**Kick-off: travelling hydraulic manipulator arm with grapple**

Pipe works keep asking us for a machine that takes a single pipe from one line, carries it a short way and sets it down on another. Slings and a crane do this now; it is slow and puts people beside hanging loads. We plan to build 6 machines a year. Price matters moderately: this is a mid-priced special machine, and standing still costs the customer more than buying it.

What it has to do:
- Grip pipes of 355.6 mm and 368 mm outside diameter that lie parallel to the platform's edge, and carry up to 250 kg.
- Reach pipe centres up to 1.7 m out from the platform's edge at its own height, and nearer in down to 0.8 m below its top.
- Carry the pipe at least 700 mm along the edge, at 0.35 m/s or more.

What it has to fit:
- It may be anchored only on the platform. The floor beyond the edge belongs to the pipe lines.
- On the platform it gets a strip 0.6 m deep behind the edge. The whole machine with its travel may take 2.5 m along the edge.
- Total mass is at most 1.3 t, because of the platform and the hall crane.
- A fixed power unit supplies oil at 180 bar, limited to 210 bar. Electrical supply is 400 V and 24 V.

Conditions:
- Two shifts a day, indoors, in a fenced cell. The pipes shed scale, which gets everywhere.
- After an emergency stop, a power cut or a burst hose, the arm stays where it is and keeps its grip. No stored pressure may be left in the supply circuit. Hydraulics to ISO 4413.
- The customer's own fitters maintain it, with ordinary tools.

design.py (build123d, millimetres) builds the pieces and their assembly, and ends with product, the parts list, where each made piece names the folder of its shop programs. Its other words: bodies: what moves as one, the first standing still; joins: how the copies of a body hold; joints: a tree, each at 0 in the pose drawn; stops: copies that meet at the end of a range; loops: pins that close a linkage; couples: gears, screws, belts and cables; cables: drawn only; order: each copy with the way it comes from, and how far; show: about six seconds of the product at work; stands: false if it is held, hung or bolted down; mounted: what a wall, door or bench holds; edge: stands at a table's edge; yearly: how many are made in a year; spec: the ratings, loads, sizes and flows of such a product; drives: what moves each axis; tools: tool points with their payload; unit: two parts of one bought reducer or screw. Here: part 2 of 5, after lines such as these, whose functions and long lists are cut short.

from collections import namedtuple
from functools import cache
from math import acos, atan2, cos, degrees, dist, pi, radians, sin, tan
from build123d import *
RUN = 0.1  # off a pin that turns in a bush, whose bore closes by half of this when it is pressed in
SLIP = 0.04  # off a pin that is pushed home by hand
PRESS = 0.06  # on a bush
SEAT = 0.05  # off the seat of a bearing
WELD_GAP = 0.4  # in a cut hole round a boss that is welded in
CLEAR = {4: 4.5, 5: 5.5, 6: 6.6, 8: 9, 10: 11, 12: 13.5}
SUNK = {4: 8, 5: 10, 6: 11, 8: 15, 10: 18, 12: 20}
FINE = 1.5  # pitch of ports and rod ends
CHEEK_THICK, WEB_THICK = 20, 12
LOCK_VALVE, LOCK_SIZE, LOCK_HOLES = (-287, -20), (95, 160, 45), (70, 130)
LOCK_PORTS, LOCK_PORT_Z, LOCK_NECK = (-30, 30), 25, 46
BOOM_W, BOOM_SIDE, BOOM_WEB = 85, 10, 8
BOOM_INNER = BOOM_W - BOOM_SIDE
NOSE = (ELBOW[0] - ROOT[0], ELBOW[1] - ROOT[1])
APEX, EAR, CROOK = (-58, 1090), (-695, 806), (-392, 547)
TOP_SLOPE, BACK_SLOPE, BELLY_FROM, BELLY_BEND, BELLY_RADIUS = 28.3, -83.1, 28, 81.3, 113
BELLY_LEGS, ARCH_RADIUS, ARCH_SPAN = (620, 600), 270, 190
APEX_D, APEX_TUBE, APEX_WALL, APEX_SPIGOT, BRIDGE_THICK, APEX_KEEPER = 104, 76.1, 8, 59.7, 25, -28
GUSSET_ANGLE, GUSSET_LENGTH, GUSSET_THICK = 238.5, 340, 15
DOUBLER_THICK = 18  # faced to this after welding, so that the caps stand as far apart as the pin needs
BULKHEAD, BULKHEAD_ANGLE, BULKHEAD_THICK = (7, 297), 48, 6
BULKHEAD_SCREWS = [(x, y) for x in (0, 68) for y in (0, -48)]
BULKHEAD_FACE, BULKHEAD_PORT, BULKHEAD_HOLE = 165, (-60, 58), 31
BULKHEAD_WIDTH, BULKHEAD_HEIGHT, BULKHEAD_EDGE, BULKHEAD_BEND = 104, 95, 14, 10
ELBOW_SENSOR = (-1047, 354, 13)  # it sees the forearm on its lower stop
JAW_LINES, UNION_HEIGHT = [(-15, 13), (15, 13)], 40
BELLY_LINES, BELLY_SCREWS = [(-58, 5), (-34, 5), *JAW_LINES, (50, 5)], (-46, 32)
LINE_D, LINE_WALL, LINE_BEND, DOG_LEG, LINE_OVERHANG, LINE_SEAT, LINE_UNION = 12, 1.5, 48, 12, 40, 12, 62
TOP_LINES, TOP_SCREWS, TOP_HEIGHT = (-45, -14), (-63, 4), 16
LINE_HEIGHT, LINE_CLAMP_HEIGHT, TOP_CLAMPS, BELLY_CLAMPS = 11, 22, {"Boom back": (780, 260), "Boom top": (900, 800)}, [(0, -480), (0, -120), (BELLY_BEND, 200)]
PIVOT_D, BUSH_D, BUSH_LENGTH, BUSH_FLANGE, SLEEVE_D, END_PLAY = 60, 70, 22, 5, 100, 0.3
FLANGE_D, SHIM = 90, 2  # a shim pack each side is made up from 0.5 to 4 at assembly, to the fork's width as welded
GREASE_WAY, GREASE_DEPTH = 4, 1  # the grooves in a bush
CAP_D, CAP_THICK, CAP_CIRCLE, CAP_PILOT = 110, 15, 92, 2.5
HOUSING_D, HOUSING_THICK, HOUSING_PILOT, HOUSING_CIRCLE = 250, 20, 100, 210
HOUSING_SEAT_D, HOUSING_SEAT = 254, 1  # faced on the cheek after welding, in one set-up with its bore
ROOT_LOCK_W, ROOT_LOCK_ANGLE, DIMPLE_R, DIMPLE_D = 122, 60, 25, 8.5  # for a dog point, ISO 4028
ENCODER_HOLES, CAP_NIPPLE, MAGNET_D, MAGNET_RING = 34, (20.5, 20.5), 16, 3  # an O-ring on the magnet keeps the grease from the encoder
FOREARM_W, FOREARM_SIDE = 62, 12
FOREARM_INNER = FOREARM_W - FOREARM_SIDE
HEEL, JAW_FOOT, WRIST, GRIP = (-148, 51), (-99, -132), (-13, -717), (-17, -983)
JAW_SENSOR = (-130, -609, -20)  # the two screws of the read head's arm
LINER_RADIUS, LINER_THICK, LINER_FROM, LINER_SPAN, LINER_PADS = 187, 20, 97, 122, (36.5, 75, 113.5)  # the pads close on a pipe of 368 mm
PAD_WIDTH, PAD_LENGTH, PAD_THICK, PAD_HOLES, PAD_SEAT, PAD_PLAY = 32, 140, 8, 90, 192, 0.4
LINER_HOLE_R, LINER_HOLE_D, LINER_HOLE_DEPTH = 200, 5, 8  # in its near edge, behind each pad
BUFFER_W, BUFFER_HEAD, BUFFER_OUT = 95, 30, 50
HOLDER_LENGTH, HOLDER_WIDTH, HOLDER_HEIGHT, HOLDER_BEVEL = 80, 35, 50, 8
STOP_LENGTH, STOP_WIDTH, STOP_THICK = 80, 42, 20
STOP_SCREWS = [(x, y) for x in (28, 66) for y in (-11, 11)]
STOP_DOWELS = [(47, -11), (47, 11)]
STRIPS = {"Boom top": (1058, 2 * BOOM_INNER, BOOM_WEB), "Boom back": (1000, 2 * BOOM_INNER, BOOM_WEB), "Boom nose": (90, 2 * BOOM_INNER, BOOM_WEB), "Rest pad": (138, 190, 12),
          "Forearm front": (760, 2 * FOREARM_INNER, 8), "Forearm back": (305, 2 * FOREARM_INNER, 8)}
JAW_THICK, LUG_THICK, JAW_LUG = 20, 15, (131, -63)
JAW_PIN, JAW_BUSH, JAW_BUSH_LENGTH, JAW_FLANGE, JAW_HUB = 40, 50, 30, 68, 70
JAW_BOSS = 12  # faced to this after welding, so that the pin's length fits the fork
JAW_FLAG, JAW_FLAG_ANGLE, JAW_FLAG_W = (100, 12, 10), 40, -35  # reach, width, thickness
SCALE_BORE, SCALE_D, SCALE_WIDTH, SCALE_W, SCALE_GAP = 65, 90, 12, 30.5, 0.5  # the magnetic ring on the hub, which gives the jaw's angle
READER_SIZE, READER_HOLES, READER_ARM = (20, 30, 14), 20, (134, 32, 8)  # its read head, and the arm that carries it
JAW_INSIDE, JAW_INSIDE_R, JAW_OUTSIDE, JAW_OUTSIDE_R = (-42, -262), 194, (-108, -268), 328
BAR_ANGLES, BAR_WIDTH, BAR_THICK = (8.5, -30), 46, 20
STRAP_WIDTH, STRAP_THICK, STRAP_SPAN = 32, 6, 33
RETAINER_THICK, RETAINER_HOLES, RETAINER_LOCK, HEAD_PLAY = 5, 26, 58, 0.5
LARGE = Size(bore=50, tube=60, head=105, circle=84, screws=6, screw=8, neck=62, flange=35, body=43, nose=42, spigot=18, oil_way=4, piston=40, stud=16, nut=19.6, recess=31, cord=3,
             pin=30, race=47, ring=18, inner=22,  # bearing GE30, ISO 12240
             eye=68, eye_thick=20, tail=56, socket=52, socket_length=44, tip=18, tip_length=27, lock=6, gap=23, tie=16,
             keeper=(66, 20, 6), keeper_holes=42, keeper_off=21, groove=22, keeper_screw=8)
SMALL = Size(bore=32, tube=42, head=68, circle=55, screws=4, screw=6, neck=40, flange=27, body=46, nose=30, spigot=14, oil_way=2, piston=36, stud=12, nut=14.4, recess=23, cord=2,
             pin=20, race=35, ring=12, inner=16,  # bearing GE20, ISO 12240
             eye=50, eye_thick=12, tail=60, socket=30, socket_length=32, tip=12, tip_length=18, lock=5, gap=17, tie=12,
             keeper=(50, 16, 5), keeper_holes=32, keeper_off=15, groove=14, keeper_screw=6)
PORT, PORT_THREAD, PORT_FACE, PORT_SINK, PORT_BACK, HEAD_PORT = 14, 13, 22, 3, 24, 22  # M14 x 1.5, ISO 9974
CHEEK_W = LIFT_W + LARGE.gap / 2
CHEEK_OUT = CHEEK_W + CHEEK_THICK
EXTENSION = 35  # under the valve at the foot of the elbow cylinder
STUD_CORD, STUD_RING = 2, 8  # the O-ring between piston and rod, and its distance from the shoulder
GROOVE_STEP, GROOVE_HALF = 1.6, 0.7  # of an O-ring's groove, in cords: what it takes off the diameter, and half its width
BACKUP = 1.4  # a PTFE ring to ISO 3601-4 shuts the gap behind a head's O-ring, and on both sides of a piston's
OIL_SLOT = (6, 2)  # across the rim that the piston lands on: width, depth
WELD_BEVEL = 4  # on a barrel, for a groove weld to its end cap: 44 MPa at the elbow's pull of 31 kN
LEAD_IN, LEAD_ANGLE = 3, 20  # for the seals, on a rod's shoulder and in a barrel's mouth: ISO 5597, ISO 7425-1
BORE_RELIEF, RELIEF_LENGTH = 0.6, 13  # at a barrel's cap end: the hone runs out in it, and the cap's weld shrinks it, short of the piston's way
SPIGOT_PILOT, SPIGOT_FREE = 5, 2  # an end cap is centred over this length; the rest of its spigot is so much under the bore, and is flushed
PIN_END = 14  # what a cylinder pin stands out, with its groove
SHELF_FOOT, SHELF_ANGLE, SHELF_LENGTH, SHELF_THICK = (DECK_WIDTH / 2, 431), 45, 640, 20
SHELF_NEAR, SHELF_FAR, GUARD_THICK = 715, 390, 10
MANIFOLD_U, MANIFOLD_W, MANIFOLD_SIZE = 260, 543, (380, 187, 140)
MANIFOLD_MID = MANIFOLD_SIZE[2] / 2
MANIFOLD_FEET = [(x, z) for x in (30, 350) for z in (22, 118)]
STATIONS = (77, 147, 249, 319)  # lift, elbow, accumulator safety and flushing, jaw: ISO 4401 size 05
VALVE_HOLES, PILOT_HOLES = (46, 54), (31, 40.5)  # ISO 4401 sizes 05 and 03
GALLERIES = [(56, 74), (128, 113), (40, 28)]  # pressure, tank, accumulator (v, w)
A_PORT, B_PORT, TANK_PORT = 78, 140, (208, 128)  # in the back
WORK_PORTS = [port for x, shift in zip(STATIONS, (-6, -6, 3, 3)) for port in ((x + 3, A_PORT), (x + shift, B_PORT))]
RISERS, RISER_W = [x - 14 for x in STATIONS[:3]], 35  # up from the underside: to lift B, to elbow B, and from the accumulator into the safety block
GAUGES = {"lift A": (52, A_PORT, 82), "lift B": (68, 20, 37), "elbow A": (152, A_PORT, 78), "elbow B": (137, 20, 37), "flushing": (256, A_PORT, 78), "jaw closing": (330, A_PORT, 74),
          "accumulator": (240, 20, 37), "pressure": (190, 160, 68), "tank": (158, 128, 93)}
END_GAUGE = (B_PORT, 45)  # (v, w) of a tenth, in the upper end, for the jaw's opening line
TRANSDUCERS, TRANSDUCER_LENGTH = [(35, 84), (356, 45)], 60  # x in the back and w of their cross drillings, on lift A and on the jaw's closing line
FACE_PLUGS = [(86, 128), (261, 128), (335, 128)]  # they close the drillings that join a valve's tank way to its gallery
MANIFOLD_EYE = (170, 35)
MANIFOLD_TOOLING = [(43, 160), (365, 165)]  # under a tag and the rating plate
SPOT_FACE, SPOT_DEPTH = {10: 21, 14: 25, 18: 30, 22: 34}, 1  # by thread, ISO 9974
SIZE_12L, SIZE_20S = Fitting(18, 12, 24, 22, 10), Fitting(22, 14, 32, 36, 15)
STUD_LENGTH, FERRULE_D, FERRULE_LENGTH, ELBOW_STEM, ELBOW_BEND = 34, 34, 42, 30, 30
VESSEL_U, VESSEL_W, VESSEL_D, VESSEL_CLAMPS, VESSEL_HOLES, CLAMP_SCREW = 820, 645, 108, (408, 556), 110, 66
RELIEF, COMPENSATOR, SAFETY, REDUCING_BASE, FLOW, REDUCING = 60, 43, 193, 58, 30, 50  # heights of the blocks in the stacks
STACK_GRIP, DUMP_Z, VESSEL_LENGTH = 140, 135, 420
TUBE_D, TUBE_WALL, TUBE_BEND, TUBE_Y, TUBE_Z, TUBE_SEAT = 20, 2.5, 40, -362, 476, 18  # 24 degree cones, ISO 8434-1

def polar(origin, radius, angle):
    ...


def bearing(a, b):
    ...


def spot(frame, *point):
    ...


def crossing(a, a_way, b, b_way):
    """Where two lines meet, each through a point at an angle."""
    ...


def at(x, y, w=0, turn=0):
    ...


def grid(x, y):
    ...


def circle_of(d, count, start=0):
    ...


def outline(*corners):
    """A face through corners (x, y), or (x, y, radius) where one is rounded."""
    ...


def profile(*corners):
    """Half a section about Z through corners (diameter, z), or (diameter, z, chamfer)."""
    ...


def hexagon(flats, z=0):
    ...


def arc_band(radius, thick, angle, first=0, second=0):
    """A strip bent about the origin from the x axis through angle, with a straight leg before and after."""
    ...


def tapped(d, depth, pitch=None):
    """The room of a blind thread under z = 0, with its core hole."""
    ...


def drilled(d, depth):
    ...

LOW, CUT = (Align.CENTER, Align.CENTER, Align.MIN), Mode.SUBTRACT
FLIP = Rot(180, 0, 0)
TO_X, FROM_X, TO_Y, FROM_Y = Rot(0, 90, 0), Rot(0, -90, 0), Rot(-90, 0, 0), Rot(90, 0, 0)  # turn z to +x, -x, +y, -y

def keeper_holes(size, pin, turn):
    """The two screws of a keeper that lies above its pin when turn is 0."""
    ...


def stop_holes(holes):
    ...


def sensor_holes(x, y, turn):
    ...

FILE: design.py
def make_cross_web():
    with BuildPart() as web:
        with BuildSketch():
            Rectangle(180, 2 * CHEEK_W, align=(Align.MIN, Align.CENTER))
            with Locations((90, 0)):
                SlotOverall(180, 70, 90, mode=CUT)
        extrude(amount=WEB_THICK)
    return web.part


def make_housing():
    with BuildPart() as housing:
        revolve(profile((BUSH_D, HOUSING_SEAT - CHEEK_THICK, 1), (HOUSING_PILOT - RUN, HOUSING_SEAT - CHEEK_THICK, 1), (HOUSING_PILOT - RUN, 0), (HOUSING_D, 0, 1), (HOUSING_D, HOUSING_THICK, 2), (BUSH_D, HOUSING_THICK, 0.5)), Axis.Z)
        with Locations((0, 0, HOUSING_THICK)):
            with PolarLocations(HOUSING_CIRCLE / 2, 6):
                CounterBoreHole(CLEAR[12] / 2, SUNK[12] / 2, 12)
            with PolarLocations(CAP_CIRCLE / 2, 4):
                add(tapped(8, 15), mode=CUT)
    return housing.part


# ======== Root and elbow pivots
ROOT_SLEEVE_W, ELBOW_SLEEVE_W = CHEEK_W - BUSH_FLANGE - END_PLAY - SHIM, BOOM_INNER - BUSH_FLANGE - END_PLAY - SHIM
HOUSING_W = CHEEK_OUT - HOUSING_SEAT
ROOT_CAP_W, ELBOW_CAP_W = HOUSING_W + HOUSING_THICK, BOOM_W + DOUBLER_THICK


def make_sleeve(half, lock_w):
    with BuildPart() as sleeve:
        revolve(profile((PIVOT_D, -half, 1), (SLEEVE_D, -half, 1), (SLEEVE_D, half, 1), (PIVOT_D, half, 1)), Axis.Z)
        with Locations(Pos(SLEEVE_D / 2, 0, lock_w) * TO_X):
            Hole(12 / 2, SLEEVE_D / 2)
    return sleeve.part


def make_pivot_pin(cap_w, lock_w):
    """It turns with its sleeve, so that the encoder reads the joint at its far end."""
    half, d = cap_w - CAP_PILOT - END_PLAY, PIVOT_D - RUN
    with BuildPart() as pin:
        revolve(profile((0, -half), (d, -half, 2), (d, half, 2), (0, half)), Axis.Z)
        with Locations(Pos(DIMPLE_R, 0, lock_w) * TO_X):
            Cylinder(DIMPLE_D / 2, 10, align=LOW, mode=CUT)
        with Locations(Pos(0, 0, -half) * FLIP, Pos(0, 0, half)):
            add(tapped(8, 14), mode=CUT)
    return pin.part


def make_bush(pin, outside, flange, length):
    """Grease from the inner end runs along two grooves and round a third, lifts the lip of the seal, and leaves over the thrust face."""
    seal = (pin, 2 - BUSH_FLANGE), (pin + 6, 2 - BUSH_FLANGE), (pin + 6, 6 - BUSH_FLANGE), (pin, 6 - BUSH_FLANGE)
    low, high = (length - GREASE_WAY) / 2, (length + GREASE_WAY) / 2
    groove = (pin, high), (pin + 3, high), (pin + 3, low), (pin, low)
    with BuildPart() as bush:
        revolve(profile((pin, -BUSH_FLANGE, 0.5), (flange, -BUSH_FLANGE, 0.5), (flange, 0), (outside + PRESS, 0), (outside + PRESS, length, 1), (pin, length, 1), *groove, *reversed(seal)), Axis.Z)
        Box(pin + 2 * GREASE_DEPTH, GREASE_WAY, 3 * length, mode=CUT)
    return bush.part


def make_pivot_bush():
    return make_bush(PIVOT_D, BUSH_D, FLANGE_D, BUSH_LENGTH)


def make_pin_seal(pin):
    return make_ring(pin - 1, pin + 6, -1.7, 1.7)


def make_shim(pin, outside):
    with BuildPart() as shim:
        Cylinder(outside / 2, SHIM, align=LOW)
        Hole((pin + 0.2) / 2)
    return shim.part


def make_cap(encoder=False):
    bore, seat, half = MAGNET_D + 0.2, MAGNET_D + GROOVE_STEP * STUD_CORD, GROOVE_HALF * STUD_CORD
    sealed = [(bore, CAP_THICK), (bore, MAGNET_RING + half), (seat, MAGNET_RING + half), (seat, MAGNET_RING - half), (bore, MAGNET_RING - half), (bore, -CAP_PILOT, 0.5)]
    with BuildPart() as cap:
        middle = sealed if encoder else [(20, CAP_THICK), (20, CAP_THICK - 8), (8, CAP_THICK - 8), (8, -CAP_PILOT)]
        revolve(profile((BUSH_D - 0.2, -CAP_PILOT, 0.5), (BUSH_D - 0.2, 0), (CAP_D, 0), (CAP_D, CAP_THICK, 1), *middle), Axis.Z)
        with Locations((0, 0, CAP_THICK)):
            with PolarLocations(CAP_CIRCLE / 2, 4):
                CounterBoreHole(CLEAR[8] / 2, SUNK[8] / 2, 8)
            if encoder:
                with Locations(circle_of(ENCODER_HOLES, 2)):
                    add(tapped(4, 9), mode=CUT)
                with Locations(CAP_NIPPLE):
                    Hole(8 / 2)
    return cap.part


def make_encoder():
    with BuildPart() as encoder:
        revolve(profile((0, 0), (46, 0), (46, 28, 2), (0, 28)), Axis.Z)
        with Locations([(x, y, 28) for x, y in circle_of(ENCODER_HOLES, 2)]):
            CounterBoreHole(CLEAR[4] / 2, SUNK[4] / 2, 10)
    return encoder.part


def make_magnet_screw():
    with BuildPart() as screw:
        revolve(profile((0, -12), (8, -12, 0.6), (8, 0), (MAGNET_D, 0), (MAGNET_D, 10, 1), (0, 10)), Axis.Z)
        extrude(hexagon(12, 10), 6)
    return screw.part


def make_nipple(neck=0):
    """A neck lifts its head past an encoder."""
    with BuildPart() as nipple:
        revolve(profile((0, -6), (8, -6, 0.5), (8, neck + 4), (4.5, neck + 4), (4.5, neck + 7), (6.5, neck + 8), (6.5, neck + 11, 1.5), (0, neck + 11)), Axis.Z)
        extrude(hexagon(9), neck + 4)
    return nipple.part


# ======== Boom
COVER_SCREWS = [polar((-1021, 623), 143 * k, TOP_SLOPE) for k in range(8)] + [polar((4, 1059), 147.5 * k, BACK_SLOPE) for k in range(5)]
REST = (-309, 445), (-217, 331)


def make_boom_side(near):
    nose = [(43, 118), (-76, 58, 85), (-76, -39, 85), (20, -114), (28, -163), (136, -146, 10)]
    with BuildPart() as side:
        with BuildSketch():
            add(outline(*[(NOSE[0] + c[0], NOSE[1] + c[1], *c[2:]) for c in nose], (-930, 449, 40), (-307, 667, 85), (-307, 520, 50), (-325, 490), *REST,
                        (-172, 315, 40), (-127, 220, 150), (-108, -120, 105), (159, -120, 115), (1, 1191, 62),
                        (-640, 846, 60), (-722, 850, 55), (-757, 782, 25), (-1053, 623, 60), (-1119, 616, 5)))
            Circle((SLEEVE_D + WELD_GAP) / 2, mode=CUT)
            with Locations(APEX):
                Circle((APEX_SPIGOT + WELD_GAP) / 2, mode=CUT)
            with Locations(EAR):
                Circle((LARGE.pin + 10 + WELD_GAP) / 2, mode=CUT)
            with Locations(NOSE):
                Circle(BUSH_D / 2, mode=CUT)
                with Locations(stop_holes(STOP_SCREWS + STOP_DOWELS)):
                    Circle(8 / 2, mode=CUT)
            with Locations(COVER_SCREWS, [spot(at(*BULKHEAD, turn=BULKHEAD_ANGLE), *hole)[:2] for hole in BULKHEAD_SCREWS] if near else keeper_holes(LARGE, EAR, 180 + TOP_SLOPE)):
                Circle(8 / 2, mode=CUT)
            with Locations(sensor_holes(*ELBOW_SENSOR)):
                Circle(CLEAR[6] / 2, mode=CUT)
        extrude(amount=BOOM_SIDE)
    return side.part


def make_strip(name):
    with BuildPart() as strip:
        Box(*STRIPS[name], align=(Align.MIN, Align.CENTER, Align.MIN))
        if name in TOP_CLAMPS:
            with Locations([(x, y) for x in TOP_CLAMPS[name] for y in TOP_SCREWS]):
                Hole(6 / 2)
    return strip.part


def make_diaphragm():
    """From the stiffener to the apex."""
    with BuildPart() as plate:
        with BuildSketch():
            Rectangle(318, 2 * BOOM_INNER, align=(Align.MIN, Align.CENTER))
            with Locations((159, 0)):
                SlotOverall(160, 60, mode=CUT)
        extrude(amount=BOOM_WEB)
    return plate.part


def belly_clamps():
    """On the hollow side of the belly, with x toward the nose."""
    return [Rot(0, 0, angle) * Pos(BELLY_RADIUS, along, BOOM_INNER) * FROM_X * Rot(0, 0, 90) for angle, along in BELLY_CLAMPS]


def make_belly_clamp():
    low, high = (edge(y for y, _ in BELLY_LINES) for edge in (min, max))
    with BuildPart() as clamp:
        with Locations((0, (low + high) / 2)):
            Box(24, high - low + 18, LINE_CLAMP_HEIGHT, align=LOW)
        with BuildSketch(Plane.YZ):
            for y, d in BELLY_LINES:
                with Locations((y, LINE_HEIGHT)):
                    Circle((d + 0.6) / 2)
        extrude(amount=12, both=True, mode=CUT)
        with Locations([(0, y, LINE_CLAMP_HEIGHT) for y in BELLY_SCREWS]):
            CounterBoreHole(CLEAR[6] / 2, SUNK[6] / 2, 4)
    return clamp.part


def make_top_clamp():
    """One of two like halves."""
    with BuildPart() as clamp:
        with Locations((0, sum(TOP_SCREWS) / 2)):
            Box(24, TOP_SCREWS[1] - TOP_SCREWS[0] + 18, TOP_HEIGHT - 0.3, align=LOW)
        with Locations([Pos(0, y, TOP_HEIGHT) * TO_X for y in TOP_LINES]):
            Cylinder(LINE_D / 2, 24, mode=CUT)
        with Locations([(0, y) for y in TOP_SCREWS]):
            Hole(CLEAR[6] / 2)
    return clamp.part


TOP_WALLS = {"Boom back": at(*APEX, turn=BACK_SLOPE) * Pos(39, 4), "Boom top": at(-1022, 565, turn=TOP_SLOPE)}


def elbow_line():
    """Its corners: up the back of the boom, round the apex tube, and down the top."""
    rise, fall, lift = BACK_SLOPE + 180, TOP_SLOPE + 180, BOOM_WEB + TOP_HEIGHT
    start = spot(TOP_WALLS["Boom back"], TOP_CLAMPS["Boom back"][0] + LINE_OVERHANG, lift)[:2]
    end = spot(TOP_WALLS["Boom top"], TOP_CLAMPS["Boom top"][1] - LINE_OVERHANG, lift)[:2]
    legs = [(start, rise), *((polar(APEX, LINE_BEND, way - 90), way) for way in (rise - DOG_LEG, fall + DOG_LEG)), (end, fall)]
    return [start, *(crossing(*a, *b) for a, b in zip(legs, legs[1:])), end]


def make_elbow_line():
    points = elbow_line()
    with BuildPart() as tube:
        with BuildLine() as path:
            FilletPolyline(*points, radius=LINE_BEND)
        with BuildSketch(Plane(at(*points[0], turn=bearing(*points[:2])) * TO_X)):
            Circle(LINE_D / 2)
            Circle(LINE_D / 2 - LINE_WALL, mode=CUT)
        sweep(path=path.line)
    return tube.part


def make_line_union():
    """The tube ends at z = 0, and the hose goes on along z."""
    with BuildPart() as union:
        revolve(profile((LINE_D, -LINE_SEAT), (18, -LINE_SEAT), (18, LINE_UNION, 1), (8, LINE_UNION), (8, 0), (LINE_D, 0)), Axis.Z)
        for z, flats, length in ((-LINE_SEAT, SIZE_12L.nut, 16), (8, 19, 8), (20, SIZE_12L.nut, 16)):
            with BuildSketch(Plane.XY.offset(z)):
                RegularPolygon(flats / 2, 6, major_radius=False)
                Circle(16 / 2, mode=CUT)
            extrude(amount=length)
    return union.part


def make_union_tab():
    with BuildPart() as tab:
        with BuildSketch():
            add(outline((0, -28), (UNION_HEIGHT + 16, -32, 8), (UNION_HEIGHT + 16, 32, 8), (0, 28)))
            with Locations([(UNION_HEIGHT, y) for y, _ in JAW_LINES]):
                Circle(18.5 / 2, mode=CUT)
        extrude(amount=BULKHEAD_THICK)
    return tab.part


def make_hose_union():
    """Its collar lies on z = 0, and its thread goes through the tab."""
    with BuildPart() as union:
        revolve(profile((0, -30), (18, -30, 1), (18, 60, 1), (0, 60)), Axis.Z)
        for z, length in ((0, 8), (14, 16)):
            extrude(hexagon(22, z), length)
        Cylinder(6 / 2, 130, mode=CUT)
    return union.part


def make_belly():
    with BuildPart() as belly:
        extrude(arc_band(BELLY_RADIUS, BOOM_WEB, BELLY_BEND, *BELLY_LEGS), 2 * BOOM_INNER)
        with Locations([clamp * Pos(0, y) for clamp in belly_clamps() for y in BELLY_SCREWS]):
            Hole(6 / 2, BOOM_WEB + 1)
    return belly.part


def make_stiffener():
    """The arch inside the crook of the boom."""
    with BuildPart() as arch:
        extrude(arc_band(ARCH_RADIUS, BOOM_WEB, ARCH_SPAN), 2 * BOOM_INNER)
    return arch.part


def make_apex_tube():
    """It takes the bending of the two lift cylinders off the side plates."""
    with BuildPart() as tube:
        revolve(profile((APEX_TUBE - 2 * APEX_WALL, 0), (APEX_TUBE, 0), (APEX_TUBE, 2 * BOOM_INNER), (APEX_TUBE - 2 * APEX_WALL, 2 * BOOM_INNER)), Axis.Z)
    return tube.part


APEX_HUB = CHEEK_W - LARGE.gap - BOOM_W


def make_apex_boss():
    """Its hub is faced to the fork's gap after welding."""
    face = CHEEK_W - BRIDGE_THICK - BOOM_W
    with BuildPart() as boss:
        revolve(profile((LARGE.pin, -25), (APEX_SPIGOT, -25, 1), (APEX_SPIGOT, 0), (APEX_D, 0), (APEX_D, face), (40, face), (40, APEX_HUB), (LARGE.pin, APEX_HUB)), Axis.Z)
    return boss.part


def make_bridge():
    with BuildPart() as bridge:
        extrude(arc_band(38, APEX_D / 2 - 38, 200), BRIDGE_THICK)
    return bridge.part


def make_apex_cheek():
    with BuildPart() as cheek:
        with BuildSketch():
            Circle(APEX_D / 2)
            Circle(LARGE.pin / 2, mode=CUT)
            with Locations(keeper_holes(LARGE, (0, 0), 0)):
                Circle(8 / 2, mode=CUT)
        extrude(amount=CHEEK_THICK)
    return cheek.part


def make_gusset():
    with BuildPart() as gusset:
        extrude(outline((0, 0), (GUSSET_LENGTH, 0), (GUSSET_LENGTH, 8), (0, 26)), GUSSET_THICK)
    return gusset.part


def make_doubler():
    with BuildPart() as doubler:
        with BuildSketch():
            add(outline((-15, 60), (19, -59), (163, -9, 5), (161, 7, 5), (37, -5, 26), (99, 76, 4), (84, 88, 4)))
            Circle(62)
            Circle(BUSH_D / 2, mode=CUT)
            with PolarLocations(CAP_CIRCLE / 2, 4):
                Circle(8 / 2, mode=CUT)
        extrude(amount=DOUBLER_THICK)
    return doubler.part


def make_spacer(size, inner, spigot):
    """One side of a cylinder's fork, welded into a side plate, and then faced to the fork's gap."""
    length = inner - size.gap / 2
    with BuildPart() as spacer:
        revolve(profile((size.pin, -length), (size.pin + 22, -length, 5), (size.pin + 22, 0), (size.pin + 10, 0), (size.pin + 10, spigot, 0.5), (size.pin, spigot)), Axis.Z)
    return spacer.part


def make_fork_tie(size, inner):
    """It joins the spacers of a fork behind the eye, and takes the bending off their pin."""
    front, notch, half = size.pin / 2 + 11, size.eye / 2 + 4, size.gap / 2 + 5
    with BuildPart() as tie:
        with BuildSketch(Plane.XY.offset(-size.tie / 2)):
            add(outline((front, -inner), (notch + 55, -inner), (notch + 55, inner), (front, inner), (front, half), (notch, half, 5), (notch, -half, 5), (front, -half)))
        extrude(amount=size.tie)
    return tie.part


def make_stop_plate():
    with BuildPart() as plate:
        Box(STOP_LENGTH, STOP_WIDTH, STOP_THICK, align=(Align.MIN, Align.CENTER, Align.MIN))
        with Locations((0, 0, STOP_THICK)):
            with Locations(STOP_SCREWS):
                CounterBoreHole(CLEAR[8] / 2, SUNK[8] / 2, 9)
            with Locations(STOP_DOWELS):
                Hole(8 / 2)
    return plate.part


def make_bulkhead_bracket():
    t, start, bend = BULKHEAD_THICK, -BULKHEAD_EDGE, BULKHEAD_BEND
    with BuildPart() as bracket:
        with BuildSketch(Plane.XZ.offset(start)):
            add(outline((start, 0), (BULKHEAD_FACE + t, 0, bend + t), (BULKHEAD_FACE + t, BULKHEAD_HEIGHT), (BULKHEAD_FACE, BULKHEAD_HEIGHT), (BULKHEAD_FACE, t, bend), (start, t)))
        extrude(amount=BULKHEAD_WIDTH)
        with Locations([(x, y, t) for x, y in BULKHEAD_SCREWS]):
            Hole(CLEAR[8] / 2, t)
        with Locations(Pos(BULKHEAD_FACE, *BULKHEAD_PORT) * FROM_X):
            Hole(BULKHEAD_HOLE / 2, t)
    return bracket.part


def make_bulkhead_rib():
    with BuildPart() as rib:
        extrude(outline((-150, 0), (-12, 0), (0, 12), (0, 62), (-8, 62), (-150, 8)), BULKHEAD_THICK, dir=(0, 0, 1))
    return rib.part


# ======== Forearm
def make_forearm_side():
    with BuildPart() as side:
        with BuildSketch():
            add(outline((-202, 98, 6), (-185, -740, 150), (-262, -885, 220), (-250, -1035, 180), (-190, -1112), (-160, -1085), (-42, -800), (-42, -769),
                        (71, -769, 52), (-33, -565, 60), (-37, -250, 60), (75, -25, 68), (50, 58, 60), (-35, 90, 60), (-108, 129, 6)))
            with Locations(GRIP):
                Circle(LINER_RADIUS + LINER_THICK, mode=CUT)
            Circle((SLEEVE_D + WELD_GAP) / 2, mode=CUT)
            with Locations(WRIST):
                Circle(JAW_PIN / 2, mode=CUT)
            for size, pin, turn in ((LARGE, HEEL, 180), (SMALL, JAW_FOOT, 0)):
                with Locations(pin):
                    Circle((size.pin + 10 + WELD_GAP) / 2, mode=CUT)
                with Locations(keeper_holes(size, pin, turn)):
                    Circle(size.keeper_screw / 2, mode=CUT)
            with Locations(sensor_holes(*JAW_SENSOR)):
                Circle(CLEAR[6] / 2, mode=CUT)
            with Locations([(x + 2, y + 11) for x, y in sensor_holes(*JAW_SENSOR)]):
                Circle(5 / 2, mode=CUT)
        extrude(amount=FOREARM_SIDE)
    return side.part


def make_liner():
    with BuildPart() as liner:
        extrude(arc_band(LINER_RADIUS, LINER_THICK, LINER_SPAN), PAD_LENGTH)
        for angle in LINER_PADS:
            with Locations(Rot(0, 0, angle) * Pos(PAD_SEAT, 0, PAD_LENGTH / 2) * FROM_X):
                Box(PAD_LENGTH, PAD_WIDTH + PAD_PLAY, PAD_THICK, align=LOW, mode=CUT)
                with Locations(circle_of(PAD_HOLES, 2)):
                    Hole(6 / 2, LINER_THICK)
            with Locations((*polar((0, 0), LINER_HOLE_R, angle), PAD_LENGTH)):
                add(drilled(LINER_HOLE_D, LINER_HOLE_DEPTH), mode=CUT)
    return liner.part

def make_pad():
    with BuildPart() as pad:
        Box(PAD_LENGTH, PAD_WIDTH, PAD_THICK, align=LOW)
        with Locations([(x, y, PAD_THICK) for x, y in circle_of(PAD_HOLES, 2)]):
            CounterSinkHole(CLEAR[6] / 2, 14.5 / 2, counter_sink_angle=90)
    return pad.part


def make_jaw_boss():
    with BuildPart() as boss:
        with BuildSketch():
            Circle(86 / 2)
            Circle(JAW_PIN / 2, mode=CUT)
            with Locations(circle_of(RETAINER_LOCK, 2, 90)):
                Circle(6 / 2, mode=CUT)
        extrude(amount=JAW_BOSS)
    return boss.part


def make_holder():
    """Its mouth is at x = 0."""
    with BuildPart() as holder:
        Box(HOLDER_LENGTH, HOLDER_WIDTH, HOLDER_HEIGHT, align=(Align.MAX, Align.CENTER, Align.MIN))
        chamfer(holder.edges().group_by(Axis.Z)[-1].sort_by(Axis.X)[:3], HOLDER_BEVEL)
        with Locations(Pos(0, 0, BUFFER_W - FOREARM_W) * TO_X):
            add(tapped(20, 42, FINE), mode=CUT)
    return holder.part


def make_buffer():
    """An adjustable stop screw; its face is at z = 0."""
    neck = -BUFFER_HEAD - 4
    with BuildPart() as buffer:
        revolve(profile((0, -85), (20, -85, 1), (20, neck), (17.5, neck), (17.5, -BUFFER_HEAD), (36, -BUFFER_HEAD, 1), (36, 0, 1), (0, 0)), Axis.Z)
    return buffer.part


def make_sensor():
    with BuildPart() as sensor:
        Box(42, 30, 22, align=LOW)
        chamfer(sensor.edges().filter_by(Axis.Z), 2)
        with Locations(sensor_holes(0, 0, 0)):
            Hole(6 / 2, 14)
    return sensor.part


# ======== Moving jaw
JAW_HUB_W, JAW_PIN_W = FOREARM_INNER - BUSH_FLANGE - END_PLAY - SHIM, FOREARM_W + JAW_BOSS


def make_jaw_plate():
    with BuildPart() as jaw:
        with BuildSketch():
            add(outline((-24, 0), (-24, -110), (90, -392), (200, -449), (260, -300), (215, -92), (104, -94, 28), (94, -6, 6), (14, 44)))
            with Locations(JAW_OUTSIDE):
                Circle(JAW_OUTSIDE_R, mode=Mode.INTERSECT)
            Circle(48)
            Circle((JAW_HUB + WELD_GAP) / 2, mode=CUT)
            with Locations(JAW_INSIDE):
                Circle(JAW_INSIDE_R, mode=CUT)
                with Locations([Rot(0, 0, angle) * Pos(JAW_INSIDE_R, 0) for angle in BAR_ANGLES]):
                    Rectangle(2 * BAR_THICK, BAR_WIDTH + WELD_GAP, mode=CUT)
        extrude(amount=JAW_THICK)
    return jaw.part


def make_jaw_lug():
    with BuildPart() as lug:
        with BuildSketch():
            add(outline((90, -18, 4), (88, -70, 30), (112, -108, 30), (160, -108, 12), (176, -82, 6), (163, -42, 6), (104, -14, 4)))
            with Locations(JAW_LUG):
                Circle(SMALL.pin / 2, mode=CUT)
        extrude(amount=LUG_THICK)
    return lug.part


def make_far_lug():
    with BuildPart() as lug:
        add(make_jaw_lug())
        with Locations(keeper_holes(SMALL, JAW_LUG, 180)):
            Hole(SMALL.keeper_screw / 2)
    return lug.part


def make_pad_bar():
    with BuildPart() as bar:
        Box(PAD_LENGTH, BAR_WIDTH, BAR_THICK, align=(Align.CENTER, Align.CENTER, Align.MAX))
        with Locations(circle_of(PAD_HOLES, 2)):
            Hole(6 / 2)
    return bar.part


def make_strap():
    with BuildPart() as strap:
        extrude(arc_band(JAW_OUTSIDE_R, STRAP_THICK, STRAP_SPAN), STRAP_WIDTH)
    return strap.part


def make_jaw_hub():
    """The magnetic ring is pressed on against a shoulder, and the flange of the bush closes its seat."""
    seat = SCALE_BORE + PRESS
    with BuildPart() as hub:
        revolve(profile((JAW_BUSH, -JAW_HUB_W, 1), (JAW_HUB, -JAW_HUB_W, 1), (JAW_HUB, SCALE_W, 0.5), (seat, SCALE_W), (seat, JAW_HUB_W, 1), (JAW_BUSH, JAW_HUB_W, 1)), Axis.Z)
    return hub.part


def make_jaw_flag():
    """A finger on the hub, which shows how the jaw stands."""
    reach, width, thick = JAW_FLAG
    with BuildPart() as flag:
        with BuildSketch():
            Rectangle(reach, width, align=(Align.MIN, Align.CENTER))
            Circle(JAW_HUB / 2, mode=CUT)
        extrude(amount=thick)
    return flag.part


def make_jaw_scale():
    with BuildPart() as ring:
        revolve(profile((SCALE_BORE, 0, 0.5), (SCALE_D, 0), (SCALE_D, SCALE_WIDTH), (SCALE_BORE, SCALE_WIDTH, 0.5)), Axis.Z)
    return ring.part


READER_AT = at(*WRIST, turn=bearing(WRIST, JAW_SENSOR)) * Pos(SCALE_D / 2 + SCALE_GAP + READER_SIZE[0] / 2, 0)  # x points away from the ring
READER_SCREWS = circle_of(READER_HOLES, 2, 90)


def make_reader():
    with BuildPart() as reader:
        Box(*READER_SIZE, align=LOW)
        with Locations(READER_SCREWS):
            Hole(CLEAR[4] / 2)
    return reader.part


def make_reader_arm():
    length, width, thick = READER_ARM
    with BuildPart() as arm:
        with BuildSketch():
            with Locations(((length - READER_SIZE[0]) / 2 + 1, 0)):
                RectangleRounded(length, width, 4)
            with Locations(READER_SCREWS):
                Circle(4 / 2, mode=CUT)
            with Locations([spot(READER_AT.inverse(), *hole)[:2] for hole in sensor_holes(*JAW_SENSOR)]):
                Circle(6 / 2, mode=CUT)
        extrude(amount=thick)
    return arm.part


def make_jaw_bush():
    return make_bush(JAW_PIN, JAW_BUSH, JAW_FLANGE, JAW_BUSH_LENGTH)


def make_jaw_pin():
    d, head, top = JAW_PIN - RUN, JAW_PIN_W + HEAD_PLAY, JAW_PIN_W + 8
    with BuildPart() as pin:
        revolve(profile((0, -JAW_PIN_W), (d, -JAW_PIN_W, 1.5), (d, head), (76, head), (76, top, 1), (50, top), (50, top - 2), (0, top - 2)), Axis.Z)
        with Locations(Pos(0, 0, -JAW_PIN_W) * FLIP):
            with Locations(circle_of(RETAINER_HOLES, 2)):
                add(tapped(6, 14), mode=CUT)
            Hole(8 / 2, 8)
            add(drilled(7, JAW_PIN_W + 2), mode=CUT)  # grease way
        with Locations(Pos(0, d / 2, 0) * TO_Y):
            Hole(4 / 2, d / 2)
    return pin.part


RETAINER_SCREWS = circle_of(RETAINER_HOLES, 2) + circle_of(RETAINER_LOCK, 2, 90)


def make_retainer():
    """Screwed to both pin and boss, it keeps the pin from turning in the forearm."""
    with BuildPart() as disc:
        with BuildSketch():
            Circle(76 / 2)
            Circle(12 / 2, mode=CUT)
            with Locations(RETAINER_SCREWS):
                Circle(CLEAR[6] / 2, mode=CUT)
        extrude(amount=RETAINER_THICK)
    return disc.part


# ======== Cylinders: z runs from the foot pin to the rod pin, and the ports look along x
def make_eye(size):
    """Its tail runs along x."""
    with BuildPart() as eye:
        with BuildSketch():
            Circle(size.eye / 2)
            Rectangle(size.tail, size.socket - 8, align=(Align.MIN, Align.CENTER))
            Circle((size.race - SEAT) / 2, mode=CUT)
        extrude(amount=size.eye_thick)
    return eye.part


def ball_d(size):
    return round(size.race * 0.86)


def make_outer_ring(size):
    with BuildPart() as ring:
        Cylinder(size.race / 2, size.ring)
        Sphere(ball_d(size) / 2 + 0.03, mode=CUT)
    return ring.part


def make_inner_ring(size):
    with BuildPart() as ring:
        Sphere(ball_d(size) / 2)
        Cylinder(size.race, size.inner, mode=Mode.INTERSECT)
        Hole(size.pin / 2)
    return ring.part


def make_ram_pin(size, grip):
    """Its groove begins at z = 0, on the face that carries the keeper."""
    d, slot = size.pin - SLIP, size.keeper[2] + 0.3
    with BuildPart() as pin:
        revolve(profile((0, -grip), (d, -grip, 1.5), (d, 0), (size.groove - 0.4, 0), (size.groove - 0.4, slot), (d, slot), (d, PIN_END, 1), (0, PIN_END)), Axis.Z)
        with Locations(Pos(0, 0, -grip) * FLIP, Pos(0, 0, PIN_END)):
            add(drilled(4, 4), mode=CUT)
    return pin.part


def make_keeper(size):
    """After DIN 15058; its pin is at the origin."""
    length, width, thick = size.keeper
    with BuildPart() as keeper:
        with BuildSketch():
            with Locations((0, size.keeper_off)):
                RectangleRounded(length, width, 1.5)
            with Locations(keeper_holes(size, (0, 0), 0)):
                Circle(CLEAR[size.keeper_screw] / 2, mode=CUT)
        extrude(amount=thick)
    return keeper.part


def cap_port(ram):
    return Pos(ram.cap / 2 - PORT_SINK, 0, ram.cap_length - PORT_BACK) * TO_X


def cap_gallery(ram):
    """Diameter and depth of the oil way, which also clears the rod's stud."""
    return ram.size.stud + 4, ram.bottom + PORT_BACK + 8


def recess_depth(size):
    return size.nut + 2


def make_end_cap(ram):
    """The piston lands on the rim of its spigot, with the nut clear in a recess; a slot lets the oil under the whole piston."""
    size, top = ram.size, ram.cap_length
    pilot, spigot = size.bore + BORE_RELIEF - WELD_GAP, size.bore - SPIGOT_FREE
    with BuildPart() as cap:
        revolve(profile((0, 0), (ram.cap, 0, 1), (ram.cap, top, 1), (pilot, top), (pilot, top + SPIGOT_PILOT), (spigot, top + SPIGOT_PILOT + 2),
                        (spigot, top + ram.bottom, 0.5), (0, top + ram.bottom)), Axis.Z)
        with Locations((0, 0, top + ram.bottom)):
            add(drilled(*cap_gallery(ram)), mode=CUT)
            Hole(size.recess / 2, recess_depth(size))
            Box(size.bore, *OIL_SLOT, align=(Align.CENTER, Align.CENTER, Align.MAX), mode=CUT)
        with Locations(cap_port(ram)):
            CounterBoreHole(PORT / 2, PORT_FACE / 2, 0, PORT_THREAD)
            Hole((PORT - FINE) / 2, ram.cap / 2 - PORT_SINK)
    return cap.part


def barrel_length(ram):
    return ram.barrel_end - ram.size.tail - ram.cap_length


LEAD_STEP = 2 * LEAD_IN * tan(radians(LEAD_ANGLE))  # on the diameter


def make_barrel(ram):
    size, length, relief = ram.size, barrel_length(ram), ram.size.bore + BORE_RELIEF
    with BuildPart() as barrel:
        revolve(profile((relief, 0), (size.tube, 0, WELD_BEVEL), (size.tube, length), (size.bore + LEAD_STEP, length), (size.bore, length - LEAD_IN),
                        (size.bore, RELIEF_LENGTH), (relief, RELIEF_LENGTH - 1)), Axis.Z)
    return barrel.part


def head_screws(size):
    return circle_of(size.circle, size.screws, 180 / size.screws)


def make_flange(size):
    """Its face is at z = 0."""
    with BuildPart() as flange:
        revolve(profile((size.tube + WELD_GAP, -size.flange), (size.head, -size.flange, 1), (size.head, 0, 1), (size.tube + WELD_GAP, 0)), Axis.Z)
        with Locations(head_screws(size)):
            add(tapped(size.screw, 2 * size.screw), mode=CUT)
    return flange.part


def head_ports(size):
    """The oil port and the bleed port."""
    return [Rot(0, 0, turn) * Pos(size.head / 2 - PORT_SINK, 0, HEAD_PORT) * TO_X for turn in (0, -360 / size.screws)]


def gland(ram):
    """Guide ring, rod seal (ISO 5597) and wiper (ISO 6195 type A): (from, to, groove diameter)."""
    front = ram.size.body + ram.size.nose
    return [(front - 36, front - 26, ram.rod + 3.1), (front - 19, front - 14, ram.rod + 8), (front - 7, front - 2, ram.rod + 8)]


def make_head(ram):
    size = ram.size
    front, spigot, way = size.body + size.nose, size.bore - 0.1, ram.rod + 0.4
    mouth = ram.rod + 5.5  # the wiper's lip stands out through it
    groove, middle, half = size.bore - GROOVE_STEP * size.cord, -size.spigot / 2, GROOVE_HALF * size.cord
    grooves = [corner for low, high, d in reversed(gland(ram)) for corner in ((way, high), (d, high), (d, low), (way, low))]
    grooves[0] = mouth, grooves[0][1]
    with BuildPart() as head:
        revolve(profile((ram.rod + size.oil_way, -size.spigot), (spigot, -size.spigot, 1), (spigot, middle - half), (groove, middle - half),
                        (groove, middle + half + BACKUP), (spigot, middle + half + BACKUP),
                        (spigot, 0), (size.head, 0, 1), (size.head, size.body, 1), (size.neck, size.body), (size.neck, front, 1), (mouth, front),
                        *grooves, (way, HEAD_PORT + 10), (ram.rod + size.oil_way, HEAD_PORT + 10)), Axis.Z)
        with Locations(head_screws(size)):
            Hole(CLEAR[size.screw] / 2)
        with Locations(head_ports(size)):
            CounterBoreHole(PORT / 2, PORT_FACE / 2, 0, PORT_THREAD)
            Hole((PORT - FINE) / 2, size.head / 2 - PORT_SINK)
    return head.part


def rod_length(ram):
    """Between piston and socket."""
    size = ram.size
    return ram.longest - size.tail - size.socket_length - (ram.barrel_end - size.spigot)


def make_rod(ram):
    """Its shoulder at the socket is at z = 0, with the lead-in that the head's seals go on over."""
    size, low = ram.size, -rod_length(ram)
    end = low - size.piston - size.stud - 8
    with BuildPart() as rod:
        revolve(profile((0, end), (size.stud, end, 1), (size.stud, low), (ram.rod, low, 0.3), (ram.rod, -LEAD_IN), (ram.rod - LEAD_STEP, 0),
                        (size.tip - 2.4, 0), (size.tip - 2.4, 3), (size.tip, 3), (size.tip, size.tip_length, 1), (0, size.tip_length)), Axis.Z)
    return rod.part


def lock_screws(size):
    return [Rot(0, 0, 25) * Pos(size.tip / 2, 0, z) * TO_X for z in (size.lock + 2, size.tip_length - 4)]


def make_socket(size):
    with BuildPart() as socket:
        revolve(profile((0, 0), (size.socket, 0, 1), (size.socket, size.socket_length, 1), (0, size.socket_length)), Axis.Z)
        with Locations(FLIP):
            add(tapped(size.tip, size.tip_length + 3, FINE), mode=CUT)
        with Locations([place * Pos(0, 0, -3) for place in lock_screws(size)]):
            Cylinder(size.lock / 2, size.socket / 2, align=LOW, mode=CUT)
    return socket.part


def piston_rings(size):
    """Guide ring, seal (ISO 7425-1), guide ring: (from, to, groove diameter)."""
    middle = size.piston / 2
    return [(3, middle - 8, size.bore - 3.1), (middle - 1.6, middle + 1.6, size.bore - 7.5), (middle + 8, size.piston - 3, size.bore - 3.1)]


def make_piston(size):
    d = size.bore - 0.4
    grooves = [corner for low, high, root in piston_rings(size) for corner in ((d, low), (root, low), (root, high), (d, high))]
    bore, seat, middle, half = size.stud + 0.1, size.stud + GROOVE_STEP * STUD_CORD, size.piston - STUD_RING, GROOVE_HALF * STUD_CORD + BACKUP
    with BuildPart() as piston:
        revolve(profile((bore, 0, 0.3), (d, 0, 0.5), *grooves, (d, size.piston, 0.5), (bore, size.piston, 0.3),
                        (bore, middle + half), (seat, middle + half), (seat, middle - half), (bore, middle - half)), Axis.Z)
    return piston.part


def make_ring(inside, outside, low, high):
    with BuildPart() as ring:
        revolve(profile((inside, low + 0.1), (outside, low + 0.1), (outside, high - 0.1), (inside, high - 0.1)), Axis.Z)
    return ring.part


def make_guide_ring(size):
    low, high, root = piston_rings(size)[0]
    return make_ring(root, root + 3, 0, high - low)


def make_piston_seal(size):
    low, high, root = piston_rings(size)[1]
    return make_ring(root, size.bore + 1.2, low + 0.4, high - 0.4)


def make_rod_guide(ram):
    low, high, root = gland(ram)[0]
    return make_ring(root - 3, root, low, high)


def make_rod_seal(ram):
    low, high, root = gland(ram)[1]
    return make_ring(ram.rod - 1, root, low + 0.5, high - 0.5)


def make_wiper(ram):
    low, high, root = gland(ram)[2]
    with BuildPart() as wiper:
        revolve(profile((ram.rod + 1, low + 0.1), (root, low + 0.1), (root, high - 0.1), (ram.rod + 5, high - 0.1), (ram.rod + 2, high + 3), (ram.rod - 1, high + 3), (ram.rod + 1, high - 1)), Axis.Z)
    return wiper.part


def make_o_ring(bore, cord):
    with BuildPart() as ring:
        Torus((bore + cord) / 2, cord / 2)
    return ring.part


def make_backup_ring(inside, outside):
    # its angle cut is drawn closed
    with BuildPart() as ring:
        Cylinder(outside / 2, BACKUP)
        Hole(inside / 2)
    return ring.part


def make_head_backup(size):
    return make_backup_ring(size.bore - GROOVE_STEP * size.cord, size.bore)


def make_stud_backup(size):
    return make_backup_ring(size.stud, size.stud + GROOVE_STEP * STUD_CORD)


def backup_offset(cord):
    """From the middle of an O-ring to that of its back-up ring."""
    return GROOVE_HALF * cord + BACKUP / 2


VALVE_HEIGHTS = {"lift": 38, "small": 28}


def make_holding_valve(kind):
    """It sits on its port, with the cylinder's rod toward -x."""
    height = VALVE_HEIGHTS[kind]
    corners = [(18, -18, 4), (18, 18, 4), (-25, 18), (-85, 27), (-85, -45), (-25, -18)] if kind == "lift" else [(16, -20), (16, 20), (-36, 20), (-36, -20)]
    with BuildPart() as valve:
        Cylinder(10, 5, align=LOW)
        extrude(Pos(0, 0, 5) * outline(*corners), height, dir=(0, 0, 1))
        cartridge = Pos(-85, -28, 5 + height / 2) * FROM_X if kind == "lift" else Pos(-36, 0, 5 + height / 2) * FROM_X
        extrude(cartridge * hexagon(22), 14)
        with Locations(cartridge):
            Cylinder(7, 36, align=LOW)
        Hole((PORT + 0.5) / 2)
    return valve.part


def make_banjo_bolt(kind):
    end = -VALVE_HEIGHTS[kind] - 5 - 11
    with BuildPart() as bolt:
        revolve(profile((8, end), (PORT, end, 1), (PORT, 0), (0, 0), (0, -8), (8, -8)), Axis.Z)
        extrude(hexagon(22), 9)
    return bolt.part


def make_port_fitting(height):
    with BuildPart() as fitting:
        revolve(profile((0, -11), (PORT, -11, 1), (PORT, 0), (20, 0), (20, 4), (0, 4)), Axis.Z)
        extrude(hexagon(19, 4), height - 4)
    return fitting.part


def make_port_extension():
    with BuildPart() as extension:
        revolve(profile((0, -11), (PORT, -11, 1), (PORT, 0), (20, 0), (20, 4), (0, 4)), Axis.Z)
        extrude(hexagon(22, 4), EXTENSION - 4)
        with Locations((0, 0, EXTENSION)):
            CounterBoreHole(8 / 2, PORT / 2, PORT_THREAD + 1)
    return extension.part


def make_line_clip():
    """Welded on the barrel, whose axis is z."""
    with BuildPart() as clip:
        with Locations((LARGE.tube / 2 - 2, 0, 0)):
            Box(22, 30, 44, align=(Align.MIN, Align.CENTER, Align.CENTER))
        Hole(LARGE.tube / 2)
        with Locations((LARGE.tube / 2 + 11, -4, 0)):
            Hole(10.5 / 2)
        for z in (-11, 11):
            extrude(Pos(LARGE.tube / 2 + 20, 7, z) * TO_X * hexagon(10), 5)
    return clip.part


# ======== Manifold and valves
Port = namedtuple("Port", "place thread pitch drill depth face", defaults=(None,))


def manifold_ports():
    """Every drilling: where it enters, its thread and pitch or None, drill, depth and spot face. The inside is."""
    length, height, depth = MANIFOLD_SIZE
    (p_v, p_w), (t_v, t_w), (l_v, l_w) = GALLERIES
    top, face = lambda x, w: Pos(x, height, w) * TO_Y, lambda x, v: Pos(x, v, depth)
    back, under = lambda x, v: Pos(x, v, 0) * FLIP, lambda x, w: Pos(x, 0, w) * FROM_Y
    lower, upper = lambda v, w: Pos(0, v, w) * TO_X * FLIP, lambda v, w: Pos(length, v, w) * TO_X

    def stud_port(place, thread, drill, reach):
        return [(place, thread, FINE, thread - FINE, 21, SPOT_FACE[thread]), (place, None, None, drill, reach)]

    # Galleries: pressure and tank from both ends, the accumulator's as far as its riser
    ports = [port for v, w in GALLERIES[:2] for port in [(lower(v, w), 18, FINE, 16.5, length / 2 + 1), *stud_port(upper(v, w), 22, 16.5, length / 2 + 1)]]
    ports += [(upper(l_v, l_w), 18, FINE, 16.5, length - RISERS[2] + 2, SPOT_FACE[18]), *stud_port(back(*TANK_PORT), 22, 12, t_w - 2)]
    # Each station: P, T, A and B down from the valve's face, A and B out through the back, and four screws
    for k, x in enumerate(STATIONS):
        ports += [(top(x - 16.7, MANIFOLD_MID), None, None, 11, height - p_v - 4), (top(x + 9.5, MANIFOLD_MID + 23.8), None, None, 10, height - t_v + 3)]
        for (across, v), w in zip(WORK_PORTS[2 * k:], (MANIFOLD_MID + 10.3, MANIFOLD_MID - 10.3)):
            ports += [(top(x - 1.6, w), None, None, 10, height - v + 6), *stud_port(back(across, v), 18 if k else 22, 12, round(w))]
        ports += [(top(x + i, MANIFOLD_MID + j), 6, 1, 5, 17) for i, j in grid(*VALVE_HOLES)]
    ports += [(under(x, RISER_W), 14, FINE, 12.5, reach) for x, reach in zip(RISERS, (B_PORT, B_PORT, 100))] + [(top(RISERS[2], RISER_W), None, None, 8, height - 96)]
    # Gauge points, and the cross drillings that feed them
    ports += [(face(x, v), 10, 1, 9, depth - w, SPOT_FACE[10]) for x, v, w in [*GAUGES.values(), *((x, v, GAUGES["tank"][2]) for x, v in FACE_PLUGS)]]
    ports += [(top(GAUGES["pressure"][0], MANIFOLD_MID), 14, FINE, 12.5, height - p_v - 3), (upper(*END_GAUGE), 10, 1, 9, length - WORK_PORTS[7][0], SPOT_FACE[10])]
    ports += [(lower(A_PORT, TRANSDUCERS[0][1]), 8, 1, 7, STATIONS[0] - 1), (upper(A_PORT, TRANSDUCERS[1][1]), 8, 1, 7, length - WORK_PORTS[6][0])]
    ports += [port for x, w in TRANSDUCERS for port in stud_port(back(x, A_PORT), 14, 8, w + 2)]
    # Fixing and handling
    ports += [(under(x, w), 12, 1.75, 10.25, 23.5) for x, w in MANIFOLD_FEET]
    ports += [(side(x, v), None, None, CLEAR[6], MANIFOLD_MID + 1) for x, v in MANIFOLD_TOOLING for side in (face, back)]
    ports += [(face(16, 90), 10, 1.5, 8.5, 20), (lower(*MANIFOLD_EYE), 8, 1.25, 6.75, 22)]
    return [Port(*port) for port in ports]


def thread_depth(pitch, depth):
    return min(depth - 3 * pitch, 15 if depth > 30 else 22)


def port_room(thread, pitch, drill, depth, face):
    mouth = [(face, 0), (face, -SPOT_DEPTH), (thread, -SPOT_DEPTH)] if face else [(thread or drill, 0)]
    if thread:
        mouth += [(thread, -thread_depth(pitch, depth)), (drill, -thread_depth(pitch, depth))]
    with BuildPart() as room:
        revolve(profile((0, 0), *mouth, (drill, -depth), (0, -depth - 0.3 * drill)), Axis.Z)
    return room.part


def make_manifold():
    with BuildPart() as block:
        Box(*MANIFOLD_SIZE, align=Align.MIN)
        for place, *sizes in manifold_ports():
            add(place * port_room(*sizes), mode=CUT)
    return block.part


def make_plug(d, head=0):
    """With a head it stands on the face; without, it lies flush."""
    with BuildPart() as plug:
        revolve(profile((0, -9), (d, -9, 0.6), (d, 0), *([(head, 0), (head, 4, 1), (0, 4)] if head else [(0, 0)])), Axis.Z)
        extrude(hexagon(d / 2, 4 if head else 0), -5, mode=CUT)
    return plug.part


def make_test_coupling():
    with BuildPart() as coupling:
        revolve(profile((0, -9), (10, -9, 0.6), (10, 0), (14, 0), (14, 12), (19, 12), (19, 26, 2), (8, 26), (8, 30, 1), (0, 30)), Axis.Z)  # M16 x 2 under its cap
        extrude(hexagon(17), 8)
        with Locations((*polar((0, 0), 14, -90 - SHELF_ANGLE), 20)):
            Torus(7, 1)  # the cap's chain
    return coupling.part


def make_stud_fitting(size, neck=0, ferrule=False, tube=0):
    """A stud coupling with its nut; its collar seals on the spot face. A neck holds the nut further out, or holds a poppet."""
    end = STUD_LENGTH + neck
    with BuildPart() as fitting:
        revolve(profile((0, -size.stud), (size.thread, -size.stud, 1), (size.thread, 0), (size.thread + 4, 0), (size.thread + 4, end - 20), (0, end - 20)), Axis.Z)
        extrude(hexagon(size.flats, 2 * SPOT_DEPTH), 8 + neck)
        extrude(hexagon(size.nut, end - 20), 20)
        if ferrule:
            revolve(profile((0, end), (FERRULE_D, end), (FERRULE_D, end + FERRULE_LENGTH, 2), (0, end + FERRULE_LENGTH)), Axis.Z)
        Hole(size.bore / 2)
        if tube:
            with Locations((0, 0, end)):
                Hole(tube / 2, TUBE_SEAT)
    return fitting.part


def make_hose_elbow():
    """A hose end whose standpipe rises along z from its seat, and turns toward x."""
    reach = ELBOW_STEM + ELBOW_BEND
    with BuildPart() as elbow:
        with BuildLine() as path:
            FilletPolyline((0, 0, 0), (0, 0, reach), (ELBOW_BEND + 4, 0, reach), radius=ELBOW_BEND)
        with BuildSketch():
            Circle(TUBE_D / 2)
            Circle(TUBE_D / 2 - TUBE_WALL, mode=CUT)
        sweep(path=path.line)
        with Locations(Pos(ELBOW_BEND + 2, 0, reach) * TO_X):
            Cylinder(FERRULE_D / 2, FERRULE_LENGTH, align=LOW)
            Cylinder(TUBE_D / 2 - TUBE_WALL, FERRULE_LENGTH, align=LOW, mode=CUT)
    return elbow.part


def make_transducer():
    with BuildPart() as transducer:
        revolve(profile((0, -12), (14, -12, 1), (14, 0), (18, 0), (18, TRANSDUCER_LENGTH - 14, 1), (12, TRANSDUCER_LENGTH - 14), (12, TRANSDUCER_LENGTH), (0, TRANSDUCER_LENGTH)), Axis.Z)
        extrude(hexagon(19), 10)
    return transducer.part


def make_tag(length, width):
    with BuildPart() as tag:
        Box(length, width, 0.8, align=LOW)
    return tag.part


def make_stack_block(width, length, height, holes, screw, sink=0, adjusters=(), pilot=False, twin=False):
    """A sandwich plate or valve body, standing on z = 0 with its spool along y. A twin has an adjuster at each end."""
    with BuildPart() as block:
        Box(width, length, height, align=LOW)
        chamfer(block.edges().filter_by(Axis.Z), 2)
        with Locations([(x, y, height) for x, y in grid(*holes)]):
            CounterBoreHole(CLEAR[screw] / 2, SUNK[screw] / 2, sink) if sink else Hole(CLEAR[screw] / 2)
        for z in adjusters:
            with Locations([Rot(0, 0, turn) * Pos(0, -length / 2, z) * FROM_Y for turn in (0, 180)[:1 + twin]]):
                Cylinder(9, 30, align=LOW)
        if pilot:
            with Locations([(x, y, height) for x, y in grid(*PILOT_HOLES)]):
                Hole(5 / 2, 14)
    return block.part


def make_safety_block():
    """It lies between the accumulator's riser and the pressure gallery, with a shut-off valve, and a relief and a dump valve from riser to tank."""
    with BuildPart() as block:
        add(make_stack_block(62, 130, SAFETY, VALVE_HOLES, 6, SAFETY - STACK_GRIP, pilot=True))
        with Locations(Pos(0, -65, DUMP_Z) * FROM_Y):
            Cylinder(14 / 2, 54, align=LOW)  # pole tube of the dump valve
        with Locations(Pos(0, -65, 60) * FROM_Y):
            Cylinder(10, 3, align=LOW)  # relief valve
        extrude(Pos(0, -68, 60) * FROM_Y * hexagon(8), -5, mode=CUT)
        with Locations(Pos(0, -65, 23) * FROM_Y):
            Hole(12 / 2, 8)  # the shut-off valve's spindle
    return block.part


Valve = namedtuple("Valve", "width length height holes screw sink spool coil coil_length nut tube plug")
SIZE_05 = Valve(66, 100, 85, VALVE_HOLES, 6, 48, 35, 62, 72, 44, 24, (34, 44, 62))
SIZE_03 = Valve(45, 66, 50, PILOT_HOLES, 5, 8, 25, 44, 50, 34, 19, (32, 32, 58))


def make_pole_tube(valve):
    with BuildPart() as tube:
        revolve(profile((0, 0), (valve.tube, 0), (valve.tube, valve.coil_length + 24, 1), (0, valve.coil_length + 24)), Axis.Z)
    return tube.part


def make_coil(valve):
    with BuildPart() as coil:
        revolve(profile((valve.tube, 0), (valve.coil, 0, 1), (valve.coil, valve.coil_length, 4), (valve.tube, valve.coil_length)), Axis.Z)
        with Locations((0, valve.coil / 2 - 6, valve.coil_length / 2)):
            Box(26, 12, 28, align=(Align.CENTER, Align.MIN, Align.CENTER))  # socket, EN 175301-803
    return coil.part


def make_coil_nut(valve):
    with BuildPart() as nut:
        revolve(profile((valve.tube, 0), (valve.nut, 0), (valve.nut - 4, 18, 2), (valve.tube, 18)), Axis.Z)
        with Locations((0, 0, 6)), PolarLocations(valve.nut / 2, 12):
            Cylinder(2.5, 12, align=LOW, mode=CUT)
    return nut.part


def make_coil_plug(valve):
    width, length, height = valve.plug
    with BuildPart() as plug:
        Box(width, height, length, align=(Align.CENTER, Align.MIN, Align.CENTER))
        with Locations((0, height - 8, 0)):
            Box(width + 1.6, 8, length + 1.6, align=(Align.CENTER, Align.MIN, Align.CENTER))  # its lid
        chamfer(plug.edges().filter_by(Axis.Y), 3)
        with Locations(Pos(0, height - 14, -length / 2) * FLIP):
            Cylinder(8, 14, align=LOW)  # gland
        with Locations(Pos(0, height, 0) * TO_Y):
            Cylinder(4, 2, align=LOW)  # its screw
    return plug.part


def make_adjuster_cap():
    with BuildPart() as cap:
        revolve(profile((18, 0), (32, 0), (30, 42, 4), (10, 42), (8, 46), (0, 46), (0, 30), (18, 30)), Axis.Z)
    return cap.part


def make_dump_coil():
    """Coil and plug of the valve that empties the accumulator."""
    with BuildPart() as coil:
        Box(46, 46, 44, align=LOW)
        with Locations((35, 0, 24)):
            Box(24, 32, 32)
            Cylinder(11, 32, align=LOW)
        fillet(coil.edges().filter_by(Axis.Z).group_by(Axis.X)[0], 6)
        Hole(14 / 2)
    return coil.part


def make_knob():
    with BuildPart() as knob:
        Cylinder(12, 14, align=LOW)
        Cylinder(14 / 2, 11, align=LOW, mode=CUT)
        with PolarLocations(13.5, 8):
            Cylinder(3.5, 14, align=LOW, mode=CUT)
    return knob.part


def make_lock_valve():
    width, _, height = LOCK_SIZE
    with BuildPart() as block:
        Box(*LOCK_SIZE, align=LOW)
        chamfer(block.edges().filter_by(Axis.Z), 3)
        with Locations([(x, y, height) for x, y in grid(*LOCK_HOLES)]):
            CounterBoreHole(CLEAR[8] / 2, SUNK[8] / 2, 9)
        with Locations([Pos(width / 2, y, LOCK_PORT_Z) * TO_X for y in LOCK_PORTS]):
            Hole(SIZE_20S.thread / 2, 16)
    return block.part


def make_lock_coil():
    with BuildPart() as coil:
        revolve(profile((0, 0), (42, 0), (42, 40, 3), (20, 40), (20, 50, 2), (0, 50)), Axis.Z)
    return coil.part


def make_vessel():
    """Bladder accumulator, standing along z on its oil port."""
    r = VESSEL_D / 2
    with BuildPart() as vessel:
        with BuildSketch(Plane.XZ):
            add(outline((0, 0), (18, 0), (18, 45), (r, 45, 34), (r, 410, 40), (0, 410)))
        revolve(axis=Axis.Z)
        revolve(profile((0, 395), (88, 395), (88, 410), (66, VESSEL_LENGTH), (22, VESSEL_LENGTH), (22, VESSEL_LENGTH + 18), (0, VESSEL_LENGTH + 18)), Axis.Z)
        with BuildSketch(Plane.XZ):  # lifting strap
            add(outline((28, 414), (34, 414), (36, 440), (64, 416), (66, 380), (71, 380), (69, 419), (31, 451)))
            with Locations((36, 442)):
                Circle(9)
                Circle(2, mode=CUT)
        extrude(amount=9, both=True)
    return vessel.part


def make_gas_cap():
    with BuildPart() as cap:
        revolve(profile((22, 0), (36, 0), (36, 54, 3), (0, 54), (0, 40), (22, 40)), Axis.Z)
    return cap.part


def make_vessel_clamp():
    """Its ring is about z, and its foot at x = -reach."""
    reach = SHELF_NEAR - VESSEL_W
    with BuildPart() as clamp:
        with BuildSketch():
            Circle(VESSEL_D / 2 + 4)
            add(outline((-reach, -66), (18 - reach, -66), (-25, -45), (-25, 45), (18 - reach, 66), (-reach, 66)))
            Rectangle(CLAMP_SCREW + 9, 28, align=(Align.MIN, Align.CENTER))
            Circle(VESSEL_D / 2, mode=CUT)
            Rectangle(CLAMP_SCREW + 9, 4, align=(Align.MIN, Align.CENTER), mode=CUT)
        extrude(amount=14, both=True)
        with Locations(Pos(CLAMP_SCREW, 14, 0) * TO_Y):
            CounterBoreHole(8 / 2, CLEAR[8] / 2, 14, 28)
        with Locations([Pos(-reach, side * VESSEL_HOLES / 2, 0) * FROM_X for side in (-1, 1)]):
            Hole(6 / 2, 14)
    return clamp.part
